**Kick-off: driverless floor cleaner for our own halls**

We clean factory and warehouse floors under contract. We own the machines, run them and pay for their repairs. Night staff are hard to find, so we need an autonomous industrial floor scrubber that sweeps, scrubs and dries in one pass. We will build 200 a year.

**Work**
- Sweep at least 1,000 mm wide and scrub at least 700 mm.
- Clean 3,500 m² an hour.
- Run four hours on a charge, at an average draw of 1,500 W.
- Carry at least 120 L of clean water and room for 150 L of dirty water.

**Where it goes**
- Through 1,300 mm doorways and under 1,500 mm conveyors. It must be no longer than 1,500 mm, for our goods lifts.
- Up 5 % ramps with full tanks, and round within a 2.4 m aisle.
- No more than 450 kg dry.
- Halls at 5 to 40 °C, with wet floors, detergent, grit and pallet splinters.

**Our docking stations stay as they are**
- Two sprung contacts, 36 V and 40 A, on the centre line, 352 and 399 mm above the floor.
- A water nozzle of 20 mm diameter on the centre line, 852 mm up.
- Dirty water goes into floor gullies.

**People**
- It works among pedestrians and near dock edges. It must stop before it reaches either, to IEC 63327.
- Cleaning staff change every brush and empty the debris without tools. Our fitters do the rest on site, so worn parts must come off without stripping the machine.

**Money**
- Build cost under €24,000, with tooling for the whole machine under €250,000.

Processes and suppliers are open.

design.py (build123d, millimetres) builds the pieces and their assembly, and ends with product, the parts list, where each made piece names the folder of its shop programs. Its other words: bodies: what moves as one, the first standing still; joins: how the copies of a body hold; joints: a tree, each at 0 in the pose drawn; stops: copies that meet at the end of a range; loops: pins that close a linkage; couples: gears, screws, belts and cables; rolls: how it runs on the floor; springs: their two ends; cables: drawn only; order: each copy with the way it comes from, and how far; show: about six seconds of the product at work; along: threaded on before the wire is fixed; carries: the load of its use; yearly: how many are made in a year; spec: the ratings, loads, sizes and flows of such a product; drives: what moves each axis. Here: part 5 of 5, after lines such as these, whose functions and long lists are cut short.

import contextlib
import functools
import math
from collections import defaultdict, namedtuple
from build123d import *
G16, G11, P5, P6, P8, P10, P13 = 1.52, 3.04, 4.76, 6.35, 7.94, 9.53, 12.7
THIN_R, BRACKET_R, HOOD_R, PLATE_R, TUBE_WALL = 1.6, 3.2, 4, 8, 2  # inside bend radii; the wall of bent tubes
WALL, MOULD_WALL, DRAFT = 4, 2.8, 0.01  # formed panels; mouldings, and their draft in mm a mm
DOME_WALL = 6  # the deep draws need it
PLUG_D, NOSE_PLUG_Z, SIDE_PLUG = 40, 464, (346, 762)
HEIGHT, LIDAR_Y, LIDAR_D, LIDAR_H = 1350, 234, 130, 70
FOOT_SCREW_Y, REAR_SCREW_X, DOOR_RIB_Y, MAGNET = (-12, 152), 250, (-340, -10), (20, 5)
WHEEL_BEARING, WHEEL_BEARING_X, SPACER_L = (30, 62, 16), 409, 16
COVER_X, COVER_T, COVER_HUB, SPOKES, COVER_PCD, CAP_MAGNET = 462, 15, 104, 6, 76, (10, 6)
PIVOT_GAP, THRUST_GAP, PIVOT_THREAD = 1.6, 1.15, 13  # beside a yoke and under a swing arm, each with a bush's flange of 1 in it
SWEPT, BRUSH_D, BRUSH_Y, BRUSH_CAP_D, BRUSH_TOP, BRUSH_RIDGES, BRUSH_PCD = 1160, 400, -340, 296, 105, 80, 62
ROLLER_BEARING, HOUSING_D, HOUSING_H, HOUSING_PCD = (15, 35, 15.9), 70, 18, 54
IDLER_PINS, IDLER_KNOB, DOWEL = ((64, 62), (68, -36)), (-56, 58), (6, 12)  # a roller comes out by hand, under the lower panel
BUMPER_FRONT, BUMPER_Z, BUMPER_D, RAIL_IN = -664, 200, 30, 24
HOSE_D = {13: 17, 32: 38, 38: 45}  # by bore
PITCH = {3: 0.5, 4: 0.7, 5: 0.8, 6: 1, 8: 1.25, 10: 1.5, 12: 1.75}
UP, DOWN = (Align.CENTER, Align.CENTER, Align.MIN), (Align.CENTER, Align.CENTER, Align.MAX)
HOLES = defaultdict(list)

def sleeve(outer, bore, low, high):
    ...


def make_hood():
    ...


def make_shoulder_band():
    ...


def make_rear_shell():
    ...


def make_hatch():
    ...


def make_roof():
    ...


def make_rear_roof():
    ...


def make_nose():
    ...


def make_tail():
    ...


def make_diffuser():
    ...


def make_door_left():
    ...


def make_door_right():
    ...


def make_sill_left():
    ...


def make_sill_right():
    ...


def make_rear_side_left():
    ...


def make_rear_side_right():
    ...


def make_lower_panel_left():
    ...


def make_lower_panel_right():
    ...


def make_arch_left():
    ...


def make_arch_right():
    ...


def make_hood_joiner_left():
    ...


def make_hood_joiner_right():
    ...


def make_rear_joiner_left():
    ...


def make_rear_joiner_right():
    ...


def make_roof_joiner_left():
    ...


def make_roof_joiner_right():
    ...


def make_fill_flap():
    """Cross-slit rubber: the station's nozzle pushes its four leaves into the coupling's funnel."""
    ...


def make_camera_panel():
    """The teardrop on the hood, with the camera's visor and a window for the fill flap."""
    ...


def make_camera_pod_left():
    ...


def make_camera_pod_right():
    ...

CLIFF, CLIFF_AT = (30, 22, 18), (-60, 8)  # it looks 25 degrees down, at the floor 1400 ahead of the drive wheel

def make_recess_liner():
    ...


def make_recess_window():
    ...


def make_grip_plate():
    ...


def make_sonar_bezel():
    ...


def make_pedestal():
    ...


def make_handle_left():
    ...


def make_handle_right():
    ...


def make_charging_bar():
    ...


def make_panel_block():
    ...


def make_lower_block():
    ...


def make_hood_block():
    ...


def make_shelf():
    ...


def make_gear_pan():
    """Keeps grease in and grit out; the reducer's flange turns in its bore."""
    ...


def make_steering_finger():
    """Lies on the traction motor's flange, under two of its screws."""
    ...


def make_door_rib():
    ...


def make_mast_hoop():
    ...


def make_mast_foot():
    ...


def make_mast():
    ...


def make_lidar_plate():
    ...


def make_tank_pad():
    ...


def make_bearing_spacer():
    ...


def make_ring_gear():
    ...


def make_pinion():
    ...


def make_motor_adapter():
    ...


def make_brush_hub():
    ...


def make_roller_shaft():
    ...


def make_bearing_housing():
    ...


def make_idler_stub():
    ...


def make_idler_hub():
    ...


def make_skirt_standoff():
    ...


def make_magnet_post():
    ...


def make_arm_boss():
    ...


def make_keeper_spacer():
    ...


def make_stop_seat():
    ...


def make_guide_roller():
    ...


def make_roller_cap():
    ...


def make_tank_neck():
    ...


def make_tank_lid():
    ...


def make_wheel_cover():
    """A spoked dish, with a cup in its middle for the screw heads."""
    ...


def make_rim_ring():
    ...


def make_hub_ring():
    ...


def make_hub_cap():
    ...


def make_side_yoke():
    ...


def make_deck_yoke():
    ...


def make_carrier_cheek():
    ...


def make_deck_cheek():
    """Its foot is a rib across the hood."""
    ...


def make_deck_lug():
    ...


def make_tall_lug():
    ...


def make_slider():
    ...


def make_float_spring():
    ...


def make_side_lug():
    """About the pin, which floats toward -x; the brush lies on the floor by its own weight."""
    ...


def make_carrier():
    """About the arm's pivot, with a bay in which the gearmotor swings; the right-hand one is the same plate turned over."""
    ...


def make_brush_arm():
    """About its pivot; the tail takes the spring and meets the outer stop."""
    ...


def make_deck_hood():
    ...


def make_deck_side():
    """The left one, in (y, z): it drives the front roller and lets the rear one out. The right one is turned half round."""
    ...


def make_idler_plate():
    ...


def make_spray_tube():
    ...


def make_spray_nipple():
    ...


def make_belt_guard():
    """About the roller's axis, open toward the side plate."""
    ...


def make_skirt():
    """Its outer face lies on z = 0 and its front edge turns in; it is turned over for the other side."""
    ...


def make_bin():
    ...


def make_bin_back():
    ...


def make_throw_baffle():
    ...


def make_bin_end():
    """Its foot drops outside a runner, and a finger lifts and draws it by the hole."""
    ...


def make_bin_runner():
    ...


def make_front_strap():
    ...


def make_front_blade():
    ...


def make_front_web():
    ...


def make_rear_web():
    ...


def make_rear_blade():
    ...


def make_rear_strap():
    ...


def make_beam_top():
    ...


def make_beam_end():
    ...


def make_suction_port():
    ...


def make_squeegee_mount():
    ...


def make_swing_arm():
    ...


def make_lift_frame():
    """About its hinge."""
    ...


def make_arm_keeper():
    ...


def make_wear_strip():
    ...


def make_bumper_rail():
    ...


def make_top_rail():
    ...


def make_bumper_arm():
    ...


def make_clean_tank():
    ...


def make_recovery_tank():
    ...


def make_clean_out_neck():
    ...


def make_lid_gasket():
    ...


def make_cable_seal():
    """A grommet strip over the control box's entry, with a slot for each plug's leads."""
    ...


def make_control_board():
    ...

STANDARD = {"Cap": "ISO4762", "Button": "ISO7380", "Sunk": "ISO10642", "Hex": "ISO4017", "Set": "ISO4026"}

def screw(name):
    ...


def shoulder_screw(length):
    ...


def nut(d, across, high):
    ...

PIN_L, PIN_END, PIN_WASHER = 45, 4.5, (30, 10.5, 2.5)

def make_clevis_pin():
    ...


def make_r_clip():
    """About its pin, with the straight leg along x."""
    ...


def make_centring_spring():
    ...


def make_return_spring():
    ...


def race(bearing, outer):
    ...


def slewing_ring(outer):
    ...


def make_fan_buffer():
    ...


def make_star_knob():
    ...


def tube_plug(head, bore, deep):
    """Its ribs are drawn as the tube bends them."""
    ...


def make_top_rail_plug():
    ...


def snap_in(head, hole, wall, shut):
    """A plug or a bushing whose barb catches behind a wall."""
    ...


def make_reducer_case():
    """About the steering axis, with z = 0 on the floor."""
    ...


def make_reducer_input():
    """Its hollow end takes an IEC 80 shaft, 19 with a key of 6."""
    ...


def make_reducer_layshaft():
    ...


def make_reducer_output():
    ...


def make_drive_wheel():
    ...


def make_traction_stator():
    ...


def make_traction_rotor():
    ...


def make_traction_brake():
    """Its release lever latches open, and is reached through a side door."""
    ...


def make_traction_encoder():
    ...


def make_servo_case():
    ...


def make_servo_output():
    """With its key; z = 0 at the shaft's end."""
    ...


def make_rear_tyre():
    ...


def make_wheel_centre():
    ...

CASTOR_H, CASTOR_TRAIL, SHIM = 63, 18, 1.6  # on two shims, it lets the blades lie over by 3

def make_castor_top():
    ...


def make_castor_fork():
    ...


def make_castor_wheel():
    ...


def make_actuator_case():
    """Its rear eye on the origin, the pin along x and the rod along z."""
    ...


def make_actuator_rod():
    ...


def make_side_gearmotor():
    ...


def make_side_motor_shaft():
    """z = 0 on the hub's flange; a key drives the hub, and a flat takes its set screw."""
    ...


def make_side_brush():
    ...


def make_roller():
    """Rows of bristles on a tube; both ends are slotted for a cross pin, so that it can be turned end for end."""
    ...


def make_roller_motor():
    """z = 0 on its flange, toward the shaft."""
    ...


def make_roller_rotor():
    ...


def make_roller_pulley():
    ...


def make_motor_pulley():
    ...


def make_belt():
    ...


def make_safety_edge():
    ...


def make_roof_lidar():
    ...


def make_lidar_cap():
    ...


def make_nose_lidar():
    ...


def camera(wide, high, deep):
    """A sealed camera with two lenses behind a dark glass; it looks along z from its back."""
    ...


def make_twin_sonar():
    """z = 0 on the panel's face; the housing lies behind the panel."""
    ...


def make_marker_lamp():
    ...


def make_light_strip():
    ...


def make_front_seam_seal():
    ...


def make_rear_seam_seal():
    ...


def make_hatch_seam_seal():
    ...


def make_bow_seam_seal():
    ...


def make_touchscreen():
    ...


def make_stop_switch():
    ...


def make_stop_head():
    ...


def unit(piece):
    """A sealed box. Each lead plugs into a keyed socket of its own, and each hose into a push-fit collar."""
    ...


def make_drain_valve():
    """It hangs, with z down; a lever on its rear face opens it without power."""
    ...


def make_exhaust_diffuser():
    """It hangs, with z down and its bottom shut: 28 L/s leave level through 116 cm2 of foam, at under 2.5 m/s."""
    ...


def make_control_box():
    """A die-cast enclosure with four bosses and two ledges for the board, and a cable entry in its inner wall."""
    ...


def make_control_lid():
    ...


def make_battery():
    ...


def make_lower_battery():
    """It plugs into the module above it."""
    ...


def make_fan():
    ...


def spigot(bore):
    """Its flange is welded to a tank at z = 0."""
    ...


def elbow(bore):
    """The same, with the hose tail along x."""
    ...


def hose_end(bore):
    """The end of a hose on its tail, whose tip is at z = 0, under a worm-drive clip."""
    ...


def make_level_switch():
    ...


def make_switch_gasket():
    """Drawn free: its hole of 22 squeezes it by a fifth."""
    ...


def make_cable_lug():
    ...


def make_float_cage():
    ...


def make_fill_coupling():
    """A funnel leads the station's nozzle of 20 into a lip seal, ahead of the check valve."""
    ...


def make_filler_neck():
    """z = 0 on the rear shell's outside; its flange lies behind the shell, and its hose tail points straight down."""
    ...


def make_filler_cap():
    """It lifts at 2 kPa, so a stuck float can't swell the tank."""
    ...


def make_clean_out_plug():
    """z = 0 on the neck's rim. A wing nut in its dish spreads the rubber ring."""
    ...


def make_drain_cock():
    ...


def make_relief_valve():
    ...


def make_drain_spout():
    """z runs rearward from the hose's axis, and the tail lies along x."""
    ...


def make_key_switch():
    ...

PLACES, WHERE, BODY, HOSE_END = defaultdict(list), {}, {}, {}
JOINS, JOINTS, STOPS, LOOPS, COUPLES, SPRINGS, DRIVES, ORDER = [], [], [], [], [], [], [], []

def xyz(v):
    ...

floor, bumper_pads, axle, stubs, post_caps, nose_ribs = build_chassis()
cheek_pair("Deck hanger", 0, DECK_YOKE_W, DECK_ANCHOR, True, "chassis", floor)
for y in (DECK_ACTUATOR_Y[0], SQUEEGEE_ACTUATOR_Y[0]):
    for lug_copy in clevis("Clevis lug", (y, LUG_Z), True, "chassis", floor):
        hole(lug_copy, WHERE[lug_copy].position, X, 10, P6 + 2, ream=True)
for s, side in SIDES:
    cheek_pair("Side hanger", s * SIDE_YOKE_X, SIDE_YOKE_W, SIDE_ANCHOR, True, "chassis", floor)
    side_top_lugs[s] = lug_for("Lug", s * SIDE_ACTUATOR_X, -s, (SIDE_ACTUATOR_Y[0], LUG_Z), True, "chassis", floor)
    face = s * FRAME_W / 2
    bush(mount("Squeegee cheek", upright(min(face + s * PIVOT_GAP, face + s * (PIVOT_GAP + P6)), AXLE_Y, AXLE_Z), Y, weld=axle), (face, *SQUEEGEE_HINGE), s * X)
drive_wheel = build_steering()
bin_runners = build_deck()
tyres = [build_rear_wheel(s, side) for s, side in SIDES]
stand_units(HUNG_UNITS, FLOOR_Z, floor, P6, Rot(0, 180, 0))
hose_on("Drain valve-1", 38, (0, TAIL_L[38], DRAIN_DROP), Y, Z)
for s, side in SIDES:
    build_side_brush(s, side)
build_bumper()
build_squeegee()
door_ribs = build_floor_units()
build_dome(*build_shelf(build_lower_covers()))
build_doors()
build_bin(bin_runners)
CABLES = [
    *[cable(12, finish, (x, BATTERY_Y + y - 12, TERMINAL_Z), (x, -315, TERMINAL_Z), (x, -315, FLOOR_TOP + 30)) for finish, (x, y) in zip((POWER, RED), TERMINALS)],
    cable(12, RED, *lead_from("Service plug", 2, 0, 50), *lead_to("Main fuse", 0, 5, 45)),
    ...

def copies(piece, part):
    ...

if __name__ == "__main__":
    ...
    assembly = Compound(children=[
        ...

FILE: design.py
        *copies("Slewing outer ring", slewing_ring(True)),  # Slewing outer ring
        *copies("Slewing inner ring", slewing_ring(False)),  # Slewing inner ring
        *copies("Cap screw M8x25", screw("Cap screw M8x25")),  # Cap screw M8x25
        *copies("Ring gear", make_ring_gear()),  # Ring gear
        *copies("Servo case", make_servo_case()),  # Servo case
        *copies("Servo output", make_servo_output()),  # Servo output
        *copies("Cap screw M5x16", screw("Cap screw M5x16")),  # Cap screw M5x16
        *copies("Pinion", make_pinion()),  # Pinion
        *copies("Pinion washer", sleeve(18, 6.4, 0, 1.6)),  # Pinion washer
        *copies("Button screw M6x12", screw("Button screw M6x12")),  # Button screw M6x12
        *copies("Gear pan", make_gear_pan()),  # Gear pan
        *copies("Cap screw M5x12", screw("Cap screw M5x12")),  # Cap screw M5x12
        *copies("Reducer case", make_reducer_case()),  # Reducer case
        *copies("Reducer input", make_reducer_input()),  # Reducer input
        *copies("Reducer layshaft", make_reducer_layshaft()),  # Reducer layshaft
        *copies("Reducer output", make_reducer_output()),  # Reducer output
        *copies("Drive wheel", make_drive_wheel()),  # Drive wheel
        *copies("Cap screw M10x25", screw("Cap screw M10x25")),  # Cap screw M10x25
        *copies("Motor adapter", make_motor_adapter()),  # Motor adapter
        *copies("Cap screw M8x80", screw("Cap screw M8x80")),  # Cap screw M8x80
        *copies("Traction stator", make_traction_stator()),  # Traction stator
        *copies("Traction rotor", make_traction_rotor()),  # Traction rotor
        *copies("Traction brake", make_traction_brake()),  # Traction brake
        *copies("Traction encoder", make_traction_encoder()),  # Traction encoder
        *copies("Steering finger", make_steering_finger()),  # Steering finger
        *copies("Cap screw M8x35", screw("Cap screw M8x35")),  # Cap screw M8x35
        *copies("Deck yoke", make_deck_yoke()),  # Deck yoke
        *copies("Shoulder screw 10", shoulder_screw(10)),  # Shoulder screw 10
        *copies("Nut", nut(8, 13, 6.8)),  # Nut
        *copies("Actuator case", make_actuator_case()),  # Actuator case
        *copies("Actuator rod", make_actuator_rod()),  # Actuator rod
        *copies("Pin washer", sleeve(*PIN_WASHER[:2], 0, PIN_WASHER[2])),  # Pin washer
        *copies("Clevis pin", make_clevis_pin()),  # Clevis pin
        *copies("R-clip", make_r_clip()),  # R-clip
        *copies("Deck hood", make_deck_hood()),  # Deck hood
        *copies("Spray tube", make_spray_tube()),  # Spray tube
        *copies("Spray nipple", make_spray_nipple()),  # Spray nipple
        *copies("Deck side", make_deck_side()),  # Deck side
        *copies("Deck cheek", make_deck_cheek()),  # Deck cheek
        *copies("Skirt standoff", make_skirt_standoff()),  # Skirt standoff
        *copies("Magnet post", make_magnet_post()),  # Magnet post
        *copies("Throw baffle", make_throw_baffle()),  # Throw baffle
        *copies("Bin runner", make_bin_runner()),  # Bin runner
        *copies("Deck lug", make_deck_lug()),  # Deck lug
        *copies("Float spring", make_float_spring()),  # Float spring
        *copies("Slider", make_slider()),  # Slider
        *copies("Hose end 13", hose_end(13)),  # Hose end 13
        *copies("Roller shaft", make_roller_shaft()),  # Roller shaft
        *copies("Cross pin", Cylinder(4, 70, align=UP)),  # Cross pin
        *copies("Roller bearing inner", race(ROLLER_BEARING, False)),  # Roller bearing inner
        *copies("Roller bearing outer", race(ROLLER_BEARING, True)),  # Roller bearing outer
        *copies("Bearing housing", make_bearing_housing()),  # Bearing housing
        *copies("Roller motor", make_roller_motor()),  # Roller motor
        *copies("Roller rotor", make_roller_rotor()),  # Roller rotor
        *copies("Cap screw M6x16", screw("Cap screw M6x16")),  # Cap screw M6x16
        *copies("Roller pulley", make_roller_pulley()),  # Roller pulley
        *copies("Set screw M5x10", screw("Set screw M5x10")),  # Set screw M5x10
        *copies("Motor pulley", make_motor_pulley()),  # Motor pulley
        *copies("Set screw M5x8", screw("Set screw M5x8")),  # Set screw M5x8
        *copies("Belt", make_belt()),  # Belt
        *copies("Belt guard", make_belt_guard()),  # Belt guard
        *copies("Cap screw M5x8", screw("Cap screw M5x8")),  # Cap screw M5x8
        *copies("Roller", make_roller()),  # Roller
        *copies("Dowel", Cylinder(DOWEL[0] / 2, DOWEL[1], align=UP)),  # Dowel
        *copies("Idler hub", make_idler_hub()),  # Idler hub
        *copies("Idler stub", make_idler_stub()),  # Idler stub
        *copies("Idler plate", make_idler_plate()),  # Idler plate
        *copies("Cap screw M8x16", screw("Cap screw M8x16")),  # Cap screw M8x16
        *copies("Star knob", make_star_knob()),  # Star knob
        *copies("Magnet", Cylinder(MAGNET[0] / 2, MAGNET[1], align=UP)),  # Magnet
        *copies("Skirt", make_skirt()),  # Skirt
        *copies("Wheel centre", make_wheel_centre()),  # Wheel centre
        *copies("Rear tyre", make_rear_tyre()),  # Rear tyre
        *copies("Wheel bearing outer", race(WHEEL_BEARING, True)),  # Wheel bearing outer
        *copies("Wheel bearing inner", race(WHEEL_BEARING, False)),  # Wheel bearing inner
        *copies("Bearing spacer", make_bearing_spacer()),  # Bearing spacer
        *copies("Axle washer", sleeve(37, 13, 0, 3)),  # Axle washer
        *copies("Hex screw M12x25", screw("Hex screw M12x25")),  # Hex screw M12x25
        *copies("Wheel cover", make_wheel_cover()),  # Wheel cover
        *copies("Washer M5", sleeve(10, 5.3, 0, 1)),  # Washer M5
        *copies("Rim ring", make_rim_ring()),  # Rim ring
        *copies("Hub ring", make_hub_ring()),  # Hub ring
        *copies("Hub cap", make_hub_cap()),  # Hub cap
        *copies("Cap magnet", Cylinder(CAP_MAGNET[0] / 2, CAP_MAGNET[1], align=UP)),  # Cap magnet

        *copies("Drop sensor", unit("Drop sensor")),  # Drop sensor
        *copies("Cap screw M5x10", screw("Cap screw M5x10")),  # Cap screw M5x10
        *copies("Drain valve", make_drain_valve()),  # Drain valve
        *copies("Hose end 38", hose_end(38)),  # Hose end 38
        *copies("Side yoke", make_side_yoke()),  # Side yoke
        *copies("Carrier", make_carrier()),  # Carrier
        *copies("Carrier cheek", make_carrier_cheek()),  # Carrier cheek
        *copies("Arm boss", make_arm_boss()),  # Arm boss
        *copies("Side lug", make_side_lug()),  # Side lug
        *copies("Cap screw M6x10", screw("Cap screw M6x10")),  # Cap screw M6x10
        *copies("Brush arm", make_brush_arm()),  # Brush arm
        *copies("Side gearmotor", make_side_gearmotor()),  # Side gearmotor
        *copies("Side motor shaft", make_side_motor_shaft()),  # Side motor shaft
        *copies("Brush hub", make_brush_hub()),  # Brush hub
        *copies("Shoulder screw 40", shoulder_screw(40)),  # Shoulder screw 40
        *copies("Return spring", make_return_spring()),  # Return spring
        *copies("Shoulder screw 20", shoulder_screw(20)),  # Shoulder screw 20
        *copies("Thin nut", nut(8, 13, 4)),  # Thin nut
        *copies("Side brush", make_side_brush()),  # Side brush
        *copies("Bumper rail", make_bumper_rail()),  # Bumper rail
        *copies("Bumper arm", make_bumper_arm()),  # Bumper arm
        *copies("Top rail", make_top_rail()),  # Top rail
        *copies("Safety edge", make_safety_edge()),  # Safety edge
        *copies("Rail plug", tube_plug(BUMPER_D, BUMPER_D - 2 * TUBE_WALL, 14)),  # Rail plug
        *copies("Top rail plug", make_top_rail_plug()),  # Top rail plug
        *copies("Lift frame", make_lift_frame()),  # Lift frame
        *copies("Tall lug", make_tall_lug()),  # Tall lug
        *copies("Squeegee mount", make_squeegee_mount()),  # Squeegee mount
        *copies("Wear strip", make_wear_strip()),  # Wear strip
        *copies("Swing arm", make_swing_arm()),  # Swing arm
        *copies("Keeper spacer", make_keeper_spacer()),  # Keeper spacer
        *copies("Arm keeper", make_arm_keeper()),  # Arm keeper
        *copies("Washer M8", sleeve(16, 8.4, 0, SHIM)),  # Washer M8
        *copies("Castor top", make_castor_top()),  # Castor top
        *copies("Castor fork", make_castor_fork()),  # Castor fork
        *copies("Castor wheel", make_castor_wheel()),  # Castor wheel
        *copies("Cap screw M8x20", screw("Cap screw M8x20")),  # Cap screw M8x20
        *copies("Centring spring", make_centring_spring()),  # Centring spring
        *copies("Beam top", make_beam_top()),  # Beam top
        *copies("Front web", make_front_web()),  # Front web
        *copies("Rear web", make_rear_web()),  # Rear web
        *copies("Beam end", make_beam_end()),  # Beam end
        *copies("Suction port", make_suction_port()),  # Suction port
        *copies("Front blade", make_front_blade()),  # Front blade
        *copies("Front strap", make_front_strap()),  # Front strap
        *copies("Button screw M5x12", screw("Button screw M5x12")),  # Button screw M5x12
        *copies("Rear blade", make_rear_blade()),  # Rear blade
        *copies("Rear strap", make_rear_strap()),  # Rear strap
        *copies("Guide roller", make_guide_roller()),  # Guide roller
        *copies("Roller cap", make_roller_cap()),  # Roller cap
        *copies("Floor bushing 48", snap_in(52, 48, P6, False)),  # Floor bushing 48
        *copies("Floor bushing 30", snap_in(34, 30, P6, False)),  # Floor bushing 30
        *copies("Floor bushing 60", snap_in(64, 60, P6, False)),  # Floor bushing 60
        *copies("Lower battery", make_lower_battery()),  # Lower battery
        *copies("Cap screw M6x12", screw("Cap screw M6x12")),  # Cap screw M6x12
        *copies("Battery", make_battery()),  # Battery
        *copies("Traction drive", unit("Traction drive")),  # Traction drive
        *copies("Steering drive", unit("Steering drive")),  # Steering drive
        *copies("Brush drive", unit("Brush drive")),  # Brush drive
        *copies("Converter", unit("Converter")),  # Converter
        *copies("Contactor", unit("Contactor")),  # Contactor
        *copies("Main fuse", unit("Main fuse")),  # Main fuse
        *copies("Service plug", unit("Service plug")),  # Service plug
        *copies("Branch fuses", unit("Branch fuses")),  # Branch fuses
        *copies("Strainer", unit("Strainer")),  # Strainer
        *copies("Pump", unit("Pump")),  # Pump
        *copies("Water valve", unit("Water valve")),  # Water valve
        *copies("Control box", make_control_box()),  # Control box
        *copies("Control board", make_control_board()),  # Control board
        *copies("Cap screw M3x6", screw("Cap screw M3x6")),  # Cap screw M3x6
        *copies("Cable seal", make_cable_seal()),  # Cable seal
        *copies("Control lid", make_control_lid()),  # Control lid
        *copies("Cap screw M4x10", screw("Cap screw M4x10")),  # Cap screw M4x10
        *copies("Clean tank", make_clean_tank()),  # Clean tank
        *copies("Spigot 13", spigot(13)),  # Spigot 13
        *copies("Elbow 13", elbow(13)),  # Elbow 13
        *copies("Spigot 38", spigot(38)),  # Spigot 38
        *copies("Drain cock", make_drain_cock()),  # Drain cock
        *copies("Switch gasket", make_switch_gasket()),  # Switch gasket
        *copies("Level switch", make_level_switch()),  # Level switch
        *copies("Top level switch", make_level_switch()),  # Top level switch
        *copies("Door rib", make_door_rib()),  # Door rib
        *copies("Rear side left", make_rear_side_left()),  # Rear side left
        *copies("Panel block", make_panel_block()),  # Panel block
        *copies("Arch left", make_arch_left()),  # Arch left
        *copies("Cap screw M5x20", screw("Cap screw M5x20")),  # Cap screw M5x20
        *copies("Sill left", make_sill_left()),  # Sill left
        *copies("Rear side right", make_rear_side_right()),  # Rear side right
        *copies("Arch right", make_arch_right()),  # Arch right
        *copies("Sill right", make_sill_right()),  # Sill right
        *copies("Tail", make_tail()),  # Tail
        *copies("Twin sonar", make_twin_sonar()),  # Twin sonar
        *copies("Tail bezel", make_sonar_bezel()),  # Tail bezel
        *copies("Drain spout", make_drain_spout()),  # Drain spout
        *copies("Nose", make_nose()),  # Nose
        *copies("Diffuser", make_diffuser()),  # Diffuser
        *copies("Light strip", make_light_strip()),  # Light strip
        *copies("Recess liner", make_recess_liner()),  # Recess liner
        *copies("Recess window", make_recess_window()),  # Recess window
        *copies("Cliff sensor", camera(*CLIFF)),  # Cliff sensor
        *copies("Nose lidar", make_nose_lidar()),  # Nose lidar
        *copies("Grip plate", make_grip_plate()),  # Grip plate
        *copies("Sonar bezel", make_sonar_bezel()),  # Sonar bezel
        *copies("Nose plug", snap_in(PLUG_D, PLUG_D - 8, WALL, True)),  # Nose plug
        *copies("Charging bar", make_charging_bar()),  # Charging bar
        *copies("Cable lug", make_cable_lug()),  # Cable lug
        *copies("Cap screw M5x6", screw("Cap screw M5x6")),  # Cap screw M5x6
        *copies("Sunk screw M5x10", screw("Sunk screw M5x10")),  # Sunk screw M5x10
        *copies("Lower panel left", make_lower_panel_left()),  # Lower panel left
        *copies("Lower block", make_lower_block()),  # Lower block
        *copies("Cap screw M5x30", screw("Cap screw M5x30")),  # Cap screw M5x30
        *copies("Lower panel right", make_lower_panel_right()),  # Lower panel right
        *copies("Exhaust diffuser", make_exhaust_diffuser()),  # Exhaust diffuser
        *copies("Hose end 32", hose_end(32)),  # Hose end 32
        *copies("Shelf", make_shelf()),  # Shelf
        *copies("Stud", Cylinder(3, 20, align=UP)),  # Stud
        *copies("Fan", make_fan()),  # Fan
        *copies("Fan buffer", make_fan_buffer()),  # Fan buffer
        *copies("Shelf bushing 60", snap_in(64, 60, P5, False)),  # Shelf bushing 60
        *copies("Shelf bushing 48", snap_in(52, 48, P5, False)),  # Shelf bushing 48
        *copies("Computer", unit("Computer")),  # Computer
        *copies("Cap screw M4x8", screw("Cap screw M4x8")),  # Cap screw M4x8
        *copies("Safety relay", unit("Safety relay")),  # Safety relay
        *copies("Inertial unit", unit("Inertial unit")),  # Inertial unit
        *copies("Fill valve", unit("Fill valve")),  # Fill valve
        *copies("Recovery tank", make_recovery_tank()),  # Recovery tank
        *copies("Elbow 38", elbow(38)),  # Elbow 38
        *copies("Relief valve", make_relief_valve()),  # Relief valve
        *copies("Clean-out neck", make_clean_out_neck()),  # Clean-out neck
        *copies("Tank neck", make_tank_neck()),  # Tank neck
        *copies("Lid insert", sleeve(9, 8, -12, 0)),  # Lid insert
        *copies("Lid gasket", make_lid_gasket()),  # Lid gasket
        *copies("Tank lid", make_tank_lid()),  # Tank lid
        *copies("Float cage", make_float_cage()),  # Float cage
        *copies("Mast hoop", make_mast_hoop()),  # Mast hoop
        *copies("Mast foot", make_mast_foot()),  # Mast foot
        *copies("Mast", make_mast()),  # Mast
        *copies("Lidar plate", make_lidar_plate()),  # Lidar plate
        *copies("Tank pad", make_tank_pad()),  # Tank pad
        *copies("Roof lidar", make_roof_lidar()),  # Roof lidar
        *copies("Lidar cap", make_lidar_cap()),  # Lidar cap
        *copies("Lock nut", nut(6, 10, 7)),  # Lock nut
        *copies("Rear shell", make_rear_shell()),  # Rear shell
        *copies("Rear joiner left", make_rear_joiner_left()),  # Rear joiner left
        *copies("Insert", sleeve(6, 5, -8, 0)),  # Insert
        *copies("Rear joiner right", make_rear_joiner_right()),  # Rear joiner right
        *copies("Side plug", snap_in(PLUG_D, PLUG_D - 8, DOME_WALL, True)),  # Side plug
        *copies("Touchscreen", make_touchscreen()),  # Touchscreen
        *copies("Key switch", make_key_switch()),  # Key switch
        *copies("Stop nut", sleeve(29, 22, 0, 4)),  # Stop nut
        *copies("Filler neck", make_filler_neck()),  # Filler neck
        *copies("Filler cap", make_filler_cap()),  # Filler cap
        *copies("Sunk screw M5x12", screw("Sunk screw M5x12")),  # Sunk screw M5x12
        *copies("Clean-out plug", make_clean_out_plug()),  # Clean-out plug
        *copies("Shoulder band", make_shoulder_band()),  # Shoulder band
        *copies("Hood joiner left", make_hood_joiner_left()),  # Hood joiner left
        *copies("Hood joiner right", make_hood_joiner_right()),  # Hood joiner right
        *copies("Roof joiner left", make_roof_joiner_left()),  # Roof joiner left
        *copies("Roof joiner right", make_roof_joiner_right()),  # Roof joiner right
        *copies("Sunk screw M5x16", screw("Sunk screw M5x16")),  # Sunk screw M5x16
        *copies("Rear seam seal", make_rear_seam_seal()),  # Rear seam seal
        *copies("Camera pod left", make_camera_pod_left()),  # Camera pod left
        *copies("Side camera", camera(69, 35, 12)),  # Side camera
        *copies("Marker lamp", make_marker_lamp()),  # Marker lamp
        *copies("Handle left", make_handle_left()),  # Handle left
        *copies("Handle washer", sleeve(15, 5.3, 0, 1.2)),  # Handle washer
        *copies("Camera pod right", make_camera_pod_right()),  # Camera pod right
        *copies("Handle right", make_handle_right()),  # Handle right
        *copies("Hood", make_hood()),  # Hood
        *copies("Camera panel", make_camera_panel()),  # Camera panel
        *copies("Front camera", camera(51.7, 20, 20)),  # Front camera
        *copies("Dock camera", camera(56, 30, 4)),  # Dock camera
        *copies("Fill flap", make_fill_flap()),  # Fill flap
        *copies("Fill coupling", make_fill_coupling()),  # Fill coupling
        *copies("Front seam seal", make_front_seam_seal()),  # Front seam seal
        *copies("Hood block", make_hood_block()),  # Hood block
        *copies("Rear roof", make_rear_roof()),  # Rear roof
        *copies("Stop seat", make_stop_seat()),  # Stop seat
        *copies("Bow seam seal", make_bow_seam_seal()),  # Bow seam seal
        *copies("Stop switch", make_stop_switch()),  # Stop switch
        *copies("Stop head", make_stop_head()),  # Stop head
        *copies("Roof", make_roof()),  # Roof
        *copies("Pedestal", make_pedestal()),  # Pedestal
        *copies("Hatch seam seal", make_hatch_seam_seal()),  # Hatch seam seal
        *copies("Hatch", make_hatch()),  # Hatch
        *copies("Door left", make_door_left()),  # Door left
        *copies("Door right", make_door_right()),  # Door right
        *copies("Bin", make_bin()),  # Bin
        *copies("Bin end", make_bin_end()),  # Bin end
        *copies("Bin back", make_bin_back()),  # Bin back
    ])


# ---------------------------------------------------------------- pieces

WHITE, ORANGE, BLUE, BLACK, GREY = "#ecebea paint", "#ee7410 paint", "#272b6e paint", "#1d1d1e paint", "#3a3b3d paint"
STEEL, STAINLESS = "mild steel S235", "stainless steel 304"
MADE = [  # material, finish, pieces
    ("ABS", WHITE, "Hood, Shoulder band, Rear shell, Hatch, Roof, Rear roof, Tail, Rear side left, Rear side right, Camera panel, Camera pod left, Camera pod right, Pedestal, Stop seat, Tail bezel"),
    ("ABS", ORANGE, "Nose, Door left, Door right, Grip plate, Sonar bezel, Rim ring, Hub ring"),
    ("ABS", BLUE, "Sill left, Sill right, Lower panel left, Lower panel right, Arch left, Arch right"),
    ("ABS", "black plastic", "Recess liner, Wheel cover, Belt guard, Gear pan"),
    ("ABS", "#c9cacc paint", "Hub cap"),
    ("ABS", "grey plastic", "Panel block, Lower block, Hood block, Hood joiner left, Hood joiner right, Rear joiner left, Rear joiner right, Roof joiner left, Roof joiner right"),
    ("PC", "#ffffff plastic", "Diffuser"),
    ("acrylic", "#0c0c0e plastic", "Recess window"),
    ("HDPE", "#d9dde0 plastic", "Clean tank"),
    ("HDPE", "#55595e plastic", "Recovery tank, Tank neck, Tank lid, Clean-out neck"),
    ("acetal (POM)", "black plastic", "Guide roller"),
    ("PET", "white plastic", "Wear strip"),
    ("acetal (POM)", "white plastic", "Roller cap, Slider"),
    ("rubber NR", "#b81d18 rubber", "Front blade, Rear blade"),
    ("rubber EPDM", "black rubber", "Cable seal"),
    ("rubber EPDM", "#ecebea rubber", "Fill flap"),
    ("foam", "black rubber", "Lid gasket, Tank pad, Stop pad"),
    ("copper", "#4a4a4c", "Charging bar"),
    (STEEL, BLACK, "Floor, Rail, Cross tube, Steering stop, Bumper pad, Axle hanger, Axle, Post, Post cap, Lug, Clevis lug, Shell bracket, Nose rib, Door rib, Deck hanger, Side hanger, Squeegee cheek, Shelf, Mast hoop, Mast foot, Mast, Lidar plate, "
                   "Bumper rail, Top rail, Bumper arm, Carrier, Carrier cheek, Arm boss, Side lug, Brush arm, Lift frame, Tall lug, Squeegee mount, Skirt, Deck yoke"),
    (STEEL, "zinc steel", "Side yoke, Swing arm, Arm keeper, Keeper spacer, Bearing spacer, Steering seat, Steering finger"),
    ("structural steel S355", BLACK, "Stub axle"),
    ("steel C45", "blackened steel", "Ring gear, Pinion"),
    (STAINLESS, BLACK, "Beam top, Front web, Rear web, Beam end, Suction port, Front strap, Rear strap, Deck hood, Deck side, Spray tube, Deck cheek, Deck lug, Skirt standoff, Magnet post, Spray nipple, Bin runner, Throw baffle"),
    (STAINLESS, "stainless steel", "Handle left, Handle right, Idler plate, Bin, Bin back, Bin end, Roller shaft, Idler stub, Float spring"),
    ("aluminium 6061-T6", "aluminium", "Motor adapter, Brush hub, Bearing housing, Idler hub"),
    ("FR4", "green", "Control board"),
]
SHARED = {"Tail bezel": "Sonar bezel"}  # one shape in two colours

BOUGHT = [  # as sold, material, finish, and its pieces with their grams
    ("crossed roller slewing bearing RU148, 90 x 210 x 25, sealed, with bolt holes", "steel", "steel", {"Slewing outer ring": 3100, "Slewing inner ring": 1800}),
    ("drive-wheel reducer 28:1, helical and bevel, sealed, 500 kg", "steel", GREY, {"Reducer case": 9800, "Reducer input": 450, "Reducer layshaft": 1200, "Reducer output": 3400}),
    ("traction motor 36 V 1000 W 3000 rpm with 8 N m spring brake, hand release and encoder", "steel", GREY, {"Traction stator": 5600, "Traction rotor": 2700, "Traction brake": 1800, "Traction encoder": 180}),
    ("polyurethane drive wheel 250 x 80, cast iron centre", "cast iron", "#26262a rubber", {"Drive wheel": 7500}),
    ("steering servo 36 V 200 W with 50:1 planetary gearbox, brake with hand release and absolute encoder", "steel", GREY, {"Servo case": 2700, "Servo output": 200}),
    ("solid rubber wheel 310 x 75, steel centre bored for two 6206", "steel", BLACK, {"Wheel centre": 4200}),
    ("solid rubber wheel 310 x 75, steel centre bored for two 6206", "rubber", "black rubber", {"Rear tyre": 3200}),
    ("ball bearing 6206-2RS, 30 x 62 x 16", "steel", "steel", {"Wheel bearing outer": 130, "Wheel bearing inner": 70}),
    ("stainless double-row ball bearing 3202-2RS, 15 x 35 x 15.9", "stainless steel", "steel", {"Roller bearing outer": 44, "Roller bearing inner": 22}),
    ("flanged plain bush 10 x 12 x 7, flange 18, plastic", "filled PA6 with solid lubricant", "dark grey plastic", {"Bush": 0.56}),
    *[(f"shoulder screw 10 x {n}, M8, ISO 7379, stainless A2", "stainless steel", "stainless steel", {f"Shoulder screw {n}": grams}) for n, grams in ((10, 20), (20, 27), (40, 39))],
    ("clevis pin ISO2341 B 10 x 45, 3.2 mm cross hole, stainless A2", "stainless steel", "stainless steel", {"Clevis pin": 35}),
    ("R-clip 2.5 mm, for 9 to 13 mm pin, DIN11024, stainless A2", "stainless steel", "stainless steel", {"R-clip": 4}),
    ("tension spring, wire 2, 15 across, 62 inside the loops, 3.7 N/mm, stainless", "stainless steel", "stainless steel", {"Centring spring": 19}),
    ("tension spring, wire 2.8, 22 across, 98 inside the loops, 3.5 N/mm over 40 N, stainless", "stainless steel", "stainless steel", {"Return spring": 72}),
    ("large washer ISO 7093 M5, 5.3 x 15 x 1.2", "steel", "zinc steel", {"Handle washer": 1.5}),
    ("large washer ISO 7093 M10, 10.5 x 30 x 2.5", "stainless steel", "stainless steel", {"Pin washer": 12}),
    ("large washer ISO 7093 M6, 6.4 x 18 x 1.6", "steel", "zinc steel", {"Pinion washer": 3}),
    ("large washer ISO 7093 M12, 13 x 37 x 3", "steel", "zinc steel", {"Axle washer": 22}),
    ("screw actuator 24 V 60 W 2500 N, 8 mm/s, stroke 60, self-locking, with potentiometer, two adjustable end switches and keyed plug", "aluminium", "aluminium", {"Actuator case": 900, "Actuator rod": 200}),
    ("geared motor 36 V 80 W, planetary 30:1, sealed", "steel", "aluminium", {"Side gearmotor": 1750, "Side motor shaft": 85}),
    ("side brush 400, polypropylene on a moulded disc", "PP", "#1a1a1b plastic", {"Side brush": 1500}),
    ("roller brush 140 x 800, nylon on a tube", "PA6", "#27292c plastic", {"Roller": 2800}),
    ("brush motor 36 V 600 W 2500 rpm, sealed", "steel", BLACK, {"Roller motor": 3900, "Roller rotor": 1700}),
    ("toothed pulley HTD 5M, 48 teeth for a 15 belt, 15 bore", "aluminium", "aluminium", {"Roller pulley": 230}),
    ("toothed pulley HTD 5M, 16 teeth for a 15 belt, 12 bore", "steel", "steel", {"Motor pulley": 80}),
    ("toothed belt HTD 450-5M-15", "rubber", "black rubber", {"Belt": 25}),
    ("swivel castor 40 with an M8 socket", "steel", "zinc steel", {"Castor top": 60, "Castor fork": 70}),
    ("swivel castor 40 with an M8 socket", "PA6", "grey plastic", {"Castor wheel": 40}),
    ("seven-lobe hand knob 40 with an M8 x 16 stud", "PA6", "black plastic", {"Star knob": 28}),
    ("safety contact edge, two channels, hollow profile 45 for 30 tube, 26 of overtravel", "rubber EPDM", "#232324 rubber", {"Safety edge": 470}),
    ("ribbed end plug for 30 x 2 tube", "LDPE", "black plastic", {"Rail plug": 5}),
    ("end plug for 30 x 20 x 2 tube", "LDPE", "black plastic", {"Top rail plug": 3}),
    ("blanking plug 32, head 40, orange", "LDPE", "#ee7410 plastic", {"Nose plug": 5}),
    ("blanking plug 32, head 40, white", "LDPE", "#ecebea plastic", {"Side plug": 5}),
    *[(f"snap bushing, cable grommet for a hole of {d} in plate of {t}", "LDPE", "black plastic", {f"{base} bushing {d}": d // 15}) for base, t, holes in (("Floor", P6, (30, 48, 60)), ("Shelf", P5, (48, 60))) for d in holes],
    *[(f"stacking battery, {where} module, 36 V 100 Ah, lithium iron phosphate, with protection, thermistors and CAN, steel case", "steel", "#2b4a78 paint", {name: 32500}) for where, name in (("top", "Battery"), ("base", "Lower battery"))],
    ("traction drive 36 V 90 A with brake output, CAN", "aluminium", "aluminium", {"Traction drive": 1100}),
    ("servo drive 36 V 15 A with brake output, CAN", "aluminium", "aluminium", {"Steering drive": 350}),
    ("five-channel brush and fan drive 36 V, 3 x 30 A and 2 x 6 A, each with its current limit, CAN", "aluminium", "aluminium", {"Brush drive": 800}),
    ("DC converter 36 V to 24 V 480 W, fused", "aluminium", "aluminium", {"Converter": 600}),
    ("fanless navigation computer 24 V 45 W with CAN, Ethernet switch and radio, IP65", "aluminium", GREY, {"Computer": 1900}),
    ("contactor 36 V 150 A with precharge, coil 24 V", "PA6", "black plastic", {"Contactor": 550}),
    ("fuses 150 A and 20 A, 80 V, in a covered holder", "PA6", "black plastic", {"Main fuse": 140}),
    ("fuses 100 A and 20 A, 80 V, in a covered distribution block", "PA6", "black plastic", {"Branch fuses": 220}),
    ("angled cable lug 10 mm2, M5", "copper", "tin", {"Cable lug": 4}),
    ("battery service plug 175 A with its socket", "PC", "#b02318 plastic", {"Service plug": 260}),
    ("safety relay 24 V, six two-channel inputs, speed monitor, 16 A power contact, IP65", "PA6", "#e0b400 plastic", {"Safety relay": 240}),
    ("inertial unit 24 V, CAN", "aluminium", "aluminium", {"Inertial unit": 60}),
    ("infrared drop sensor 24 V, two safety outputs", "ABS", "black plastic", {"Drop sensor": 35}),
    ("time-of-flight drop sensor 24 V, 3 m, 60 degrees wide, two safety outputs", "PC", "#15111c plastic", {"Cliff sensor": 25}),
    ("key switch 22, off, on and a sprung reset, 24 V, IP65", "PA6", "black plastic", {"Key switch": 70}),
    ("diaphragm pump 24 V 40 W, 6 L/min", "PP", "black plastic", {"Pump": 1400}),
    ("water strainer for 13 hose", "PP", "grey plastic", {"Strainer": 160}),
    ("solenoid water valve 24 V 8 W for 13 hose", "PA6", "black plastic", {"Water valve": 180}),
    ("motorised ball valve 24 V for 13 hose, two wires, shut by its spring", "PP", "#2f62ad plastic", {"Fill valve": 420}),
    ("motorised ball valve 24 V for 38 hose, two wires, shut by its spring, with hand lever and outlet elbow", "PP", "#2f62ad plastic", {"Drain valve": 900}),
    ("rubber elbow spout for a 38 drain hose", "rubber EPDM", "black rubber", {"Drain spout": 60}),
    ("exhaust diffuser with foam filter for 32 hose", "PP", "black plastic", {"Exhaust diffuser": 130}),
    ("weld-on vacuum relief valve 25, opens at 6 kPa", "HDPE", "black plastic", {"Relief valve": 30}),
    ("weld-on drain cock 25", "HDPE", "black plastic", {"Drain cock": 55}),
    ("expanding pipe plug 150 with wing nut", "rubber EPDM", "black rubber", {"Clean-out plug": 420}),
    ("angled water filler 50 for 38 hose", "ABS", "black plastic", {"Filler neck": 95}),
    ("push-in filler cap 50, vented, with relief flap", "TPE", "black plastic", {"Filler cap": 15}),
    *[(f"self-adhesive sealing profile on a steel carrier, {long} long", "rubber EPDM", "black rubber", {f"{name} seam seal": long // 8}) for name, long in (("Front", 1120), ("Rear", 740), ("Hatch", 600), ("Bow", 620))],
    ("bypass vacuum fan 36 V 550 W with muffler", "steel", "zinc steel", {"Fan": 3400}),
    ("anti-vibration mount 25 x 25, tapped M6 at both ends", "rubber", "black rubber", {"Fan buffer": 28}),
    ("die-cast enclosure 200 x 130 x 51 with lid", "aluminium", "aluminium", {"Control box": 480, "Control lid": 200}),
    *[(f"weld-on tank {kind.lower()} for {d} hose", "HDPE", "black plastic", {f"{kind} {d}": grams}) for kind, d, grams in (("Spigot", 13, 4), ("Spigot", 38, 18), ("Elbow", 13, 7), ("Elbow", 38, 35))],
    *[(f"hose of {d} bore with a stainless worm-drive clip", "rubber EPDM", "#33363a rubber", {f"Hose end {d}": 6 + d // 2}) for d in HOSE_D],
    ("float switch 24 V for a tank's wall", "PP", "white plastic", {"Level switch": 20}),
    ("float switch 24 V for a tank's top", "PP", "white plastic", {"Top level switch": 20}),
    ("compression gasket for a float switch, hole 22", "rubber NBR", "black rubber", {"Switch gasket": 4}),
    ("ball float shut-off in its cage, with foam filter", "PP", "grey plastic", {"Float cage": 130}),
    ("docking fill coupling with funnel, lip seal and check valve, for 13 hose", "ABS", "black plastic", {"Fill coupling": 55}),
    ("multi-line lidar 24 V 12 W, Ethernet", "PC", "#0e1d10 plastic", {"Roof lidar": 850}),
    ("multi-line lidar 24 V 12 W, Ethernet", "aluminium", "aluminium", {"Lidar cap": 200}),
    ("single-line safety lidar 24 V 4 W, Ethernet, switched fields with two safety outputs", "PC", "black plastic", {"Nose lidar": 250}),
    ("depth camera 5 V USB, sealed, 52 x 20", "PC", "#0c0c0e plastic", {"Front camera": 40}),
    ("depth camera 5 V USB, sealed, 69 x 35", "PC", "#0c0c0e plastic", {"Side camera": 70}),
    ("infrared docking receiver 24 V", "PC", "#15111c plastic", {"Dock camera": 15}),
    ("twin ultrasonic sensor 24 V", "ABS", "#26272a plastic", {"Twin sonar": 35}),
    ("marker lamp 24 V 1 W, clear", "PC", "#f4f6f8 plastic", {"Marker lamp": 20}),
    ("LED strip 24 V 12 W, white, sealed", "PVC", "#ffffff plastic", {"Light strip": 60}),
    ("touchscreen 9 inch 24 V, sealed", "PC", "#0c0c0e plastic", {"Touchscreen": 600}),
    ("emergency stop button 22, two break contacts, 24 V", "PA6", "#c4141c plastic", {"Stop switch": 45, "Stop head": 10}),
    ("ring nut M22 x 1 for a push button", "PA6", "black plastic", {"Stop nut": 2}),
]
STEMS = {**{f"Shoulder screw {n}": (8, 1.25, 0, -PIVOT_THREAD) for n in (10, 20, 40)}, "Star knob": (8, 1.25, 0, -16), "Stop switch": (22, 1, 0, -12), "Key switch": (22, 1, 0, -12), "Stop nut": (22, 1, 4, 0)}


def threads(piece):
    found = [{"male": False, "d": h.d, "pitch": PITCH[h.d], "from": xyz(h.at), "to": xyz(h.at + h.along * h.tap)} for h in HOLES[piece] if h.tap]
    if piece in STEMS:
        d, pitch, start, end = STEMS[piece]
        found.append({"male": "nut" not in piece, "d": d, "pitch": pitch, "from": [0, 0, start], "to": [0, 0, end]})
    return {"threads": found} if found else {}


PIECES = {name: {"folder": SHARED.get(name, name).lower().replace(" ", "_").replace("-", "_"), "material": material, "finish": finish} for material, finish, names in MADE for name in names.split(", ")}
PIECES |= {name: {"bought": sold, "material": material, "finish": finish, "grams": grams, **threads(name)} for sold, material, finish, parts in BOUGHT for name, grams in parts.items()}
PIECES |= {name: {"bought": f"{STANDARD[name.split()[0]]} {name.split()[2]}", **({"finish": "blackened steel"} if name.startswith(("Sunk", "Button")) else {})} for name in PLACES if " screw M" in name}
STOCK = {"Cross pin": "ISO2338 8x70", "Dowel": "ISO2338 6x12", "Magnet": "MAGNET 20x5", "Cap magnet": "MAGNET 10x6", "Insert": "INSERT M5x8", "Lid insert": "INSERT M8x12", "Stud": "STUD M6x20",
         "Nut": "ISO4032 M8", "Thin nut": "ISO4035 M8", "Lock nut": "ISO7040 M6", "Washer M5": "ISO7089 M5", "Washer M8": "ISO7089 M8"}
PIECES |= {name: {"bought": sold} for name, sold in STOCK.items()}

SEATED = {joint["name"]: 0 for joint in JOINTS if "float" in joint["name"]}  # the sliders stay at their windows' ends while a lift hangs

product = {
    "name": "Driverless floor scrubber and sweeper",
    "yearly": 200,
    "pieces": PIECES,
    "bodies": {body: [copy for copy in BODY if BODY[copy] == body] for body in dict.fromkeys(BODY.values())},
    "joins": JOINS,
    "joints": JOINTS,  # the ranges run below the floor, where bristles, blades and springs give way instead
    "stops": STOPS,
    "springs": SPRINGS,
    "loops": LOOPS,
    "couples": COUPLES,
    "drives": DRIVES,
    "rolls": {"along": [0, -1, 0], "wheels": [["traction", drive_wheel], ["left wheel", tyres[0]], ["right wheel", tyres[1]]], "driven_by": "traction"},
    "cables": CABLES,
    "order": ORDER,
    "show": [
        {"move": {"deck lift": 37, "left lift": 30, "right lift": 30, "squeegee lift": 26, **SEATED, "steering": 60}, "seconds": 1.5},
        {"move": {"deck lift": 0, "left lift": 0, "right lift": 0, "squeegee lift": 0, **SEATED, "steering": -45}, "light": True, "seconds": 1.5},
        {"move": {"steering": 0, "left brush": 180, "right brush": 180, "front roller": 360, "rear roller": 360}, "seconds": 0.8},
        {"move": {"traction": 270, "left brush": 1440, "right brush": 1440, "front roller": 2880, "rear roller": 2880, "squeegee swing": 12}, "seconds": 3, "steady": True},
    ],
    "carries": [{"on": ["Clean tank-1"], "newtons": 1400}, {"on": ["Recovery tank-1"], "newtons": 1700}],
    "spec": {"grams": 400000, "size": [SWEPT, 1340, HEIGHT], "volts": 36, "watts": 1500, "run_hours": 4},
}
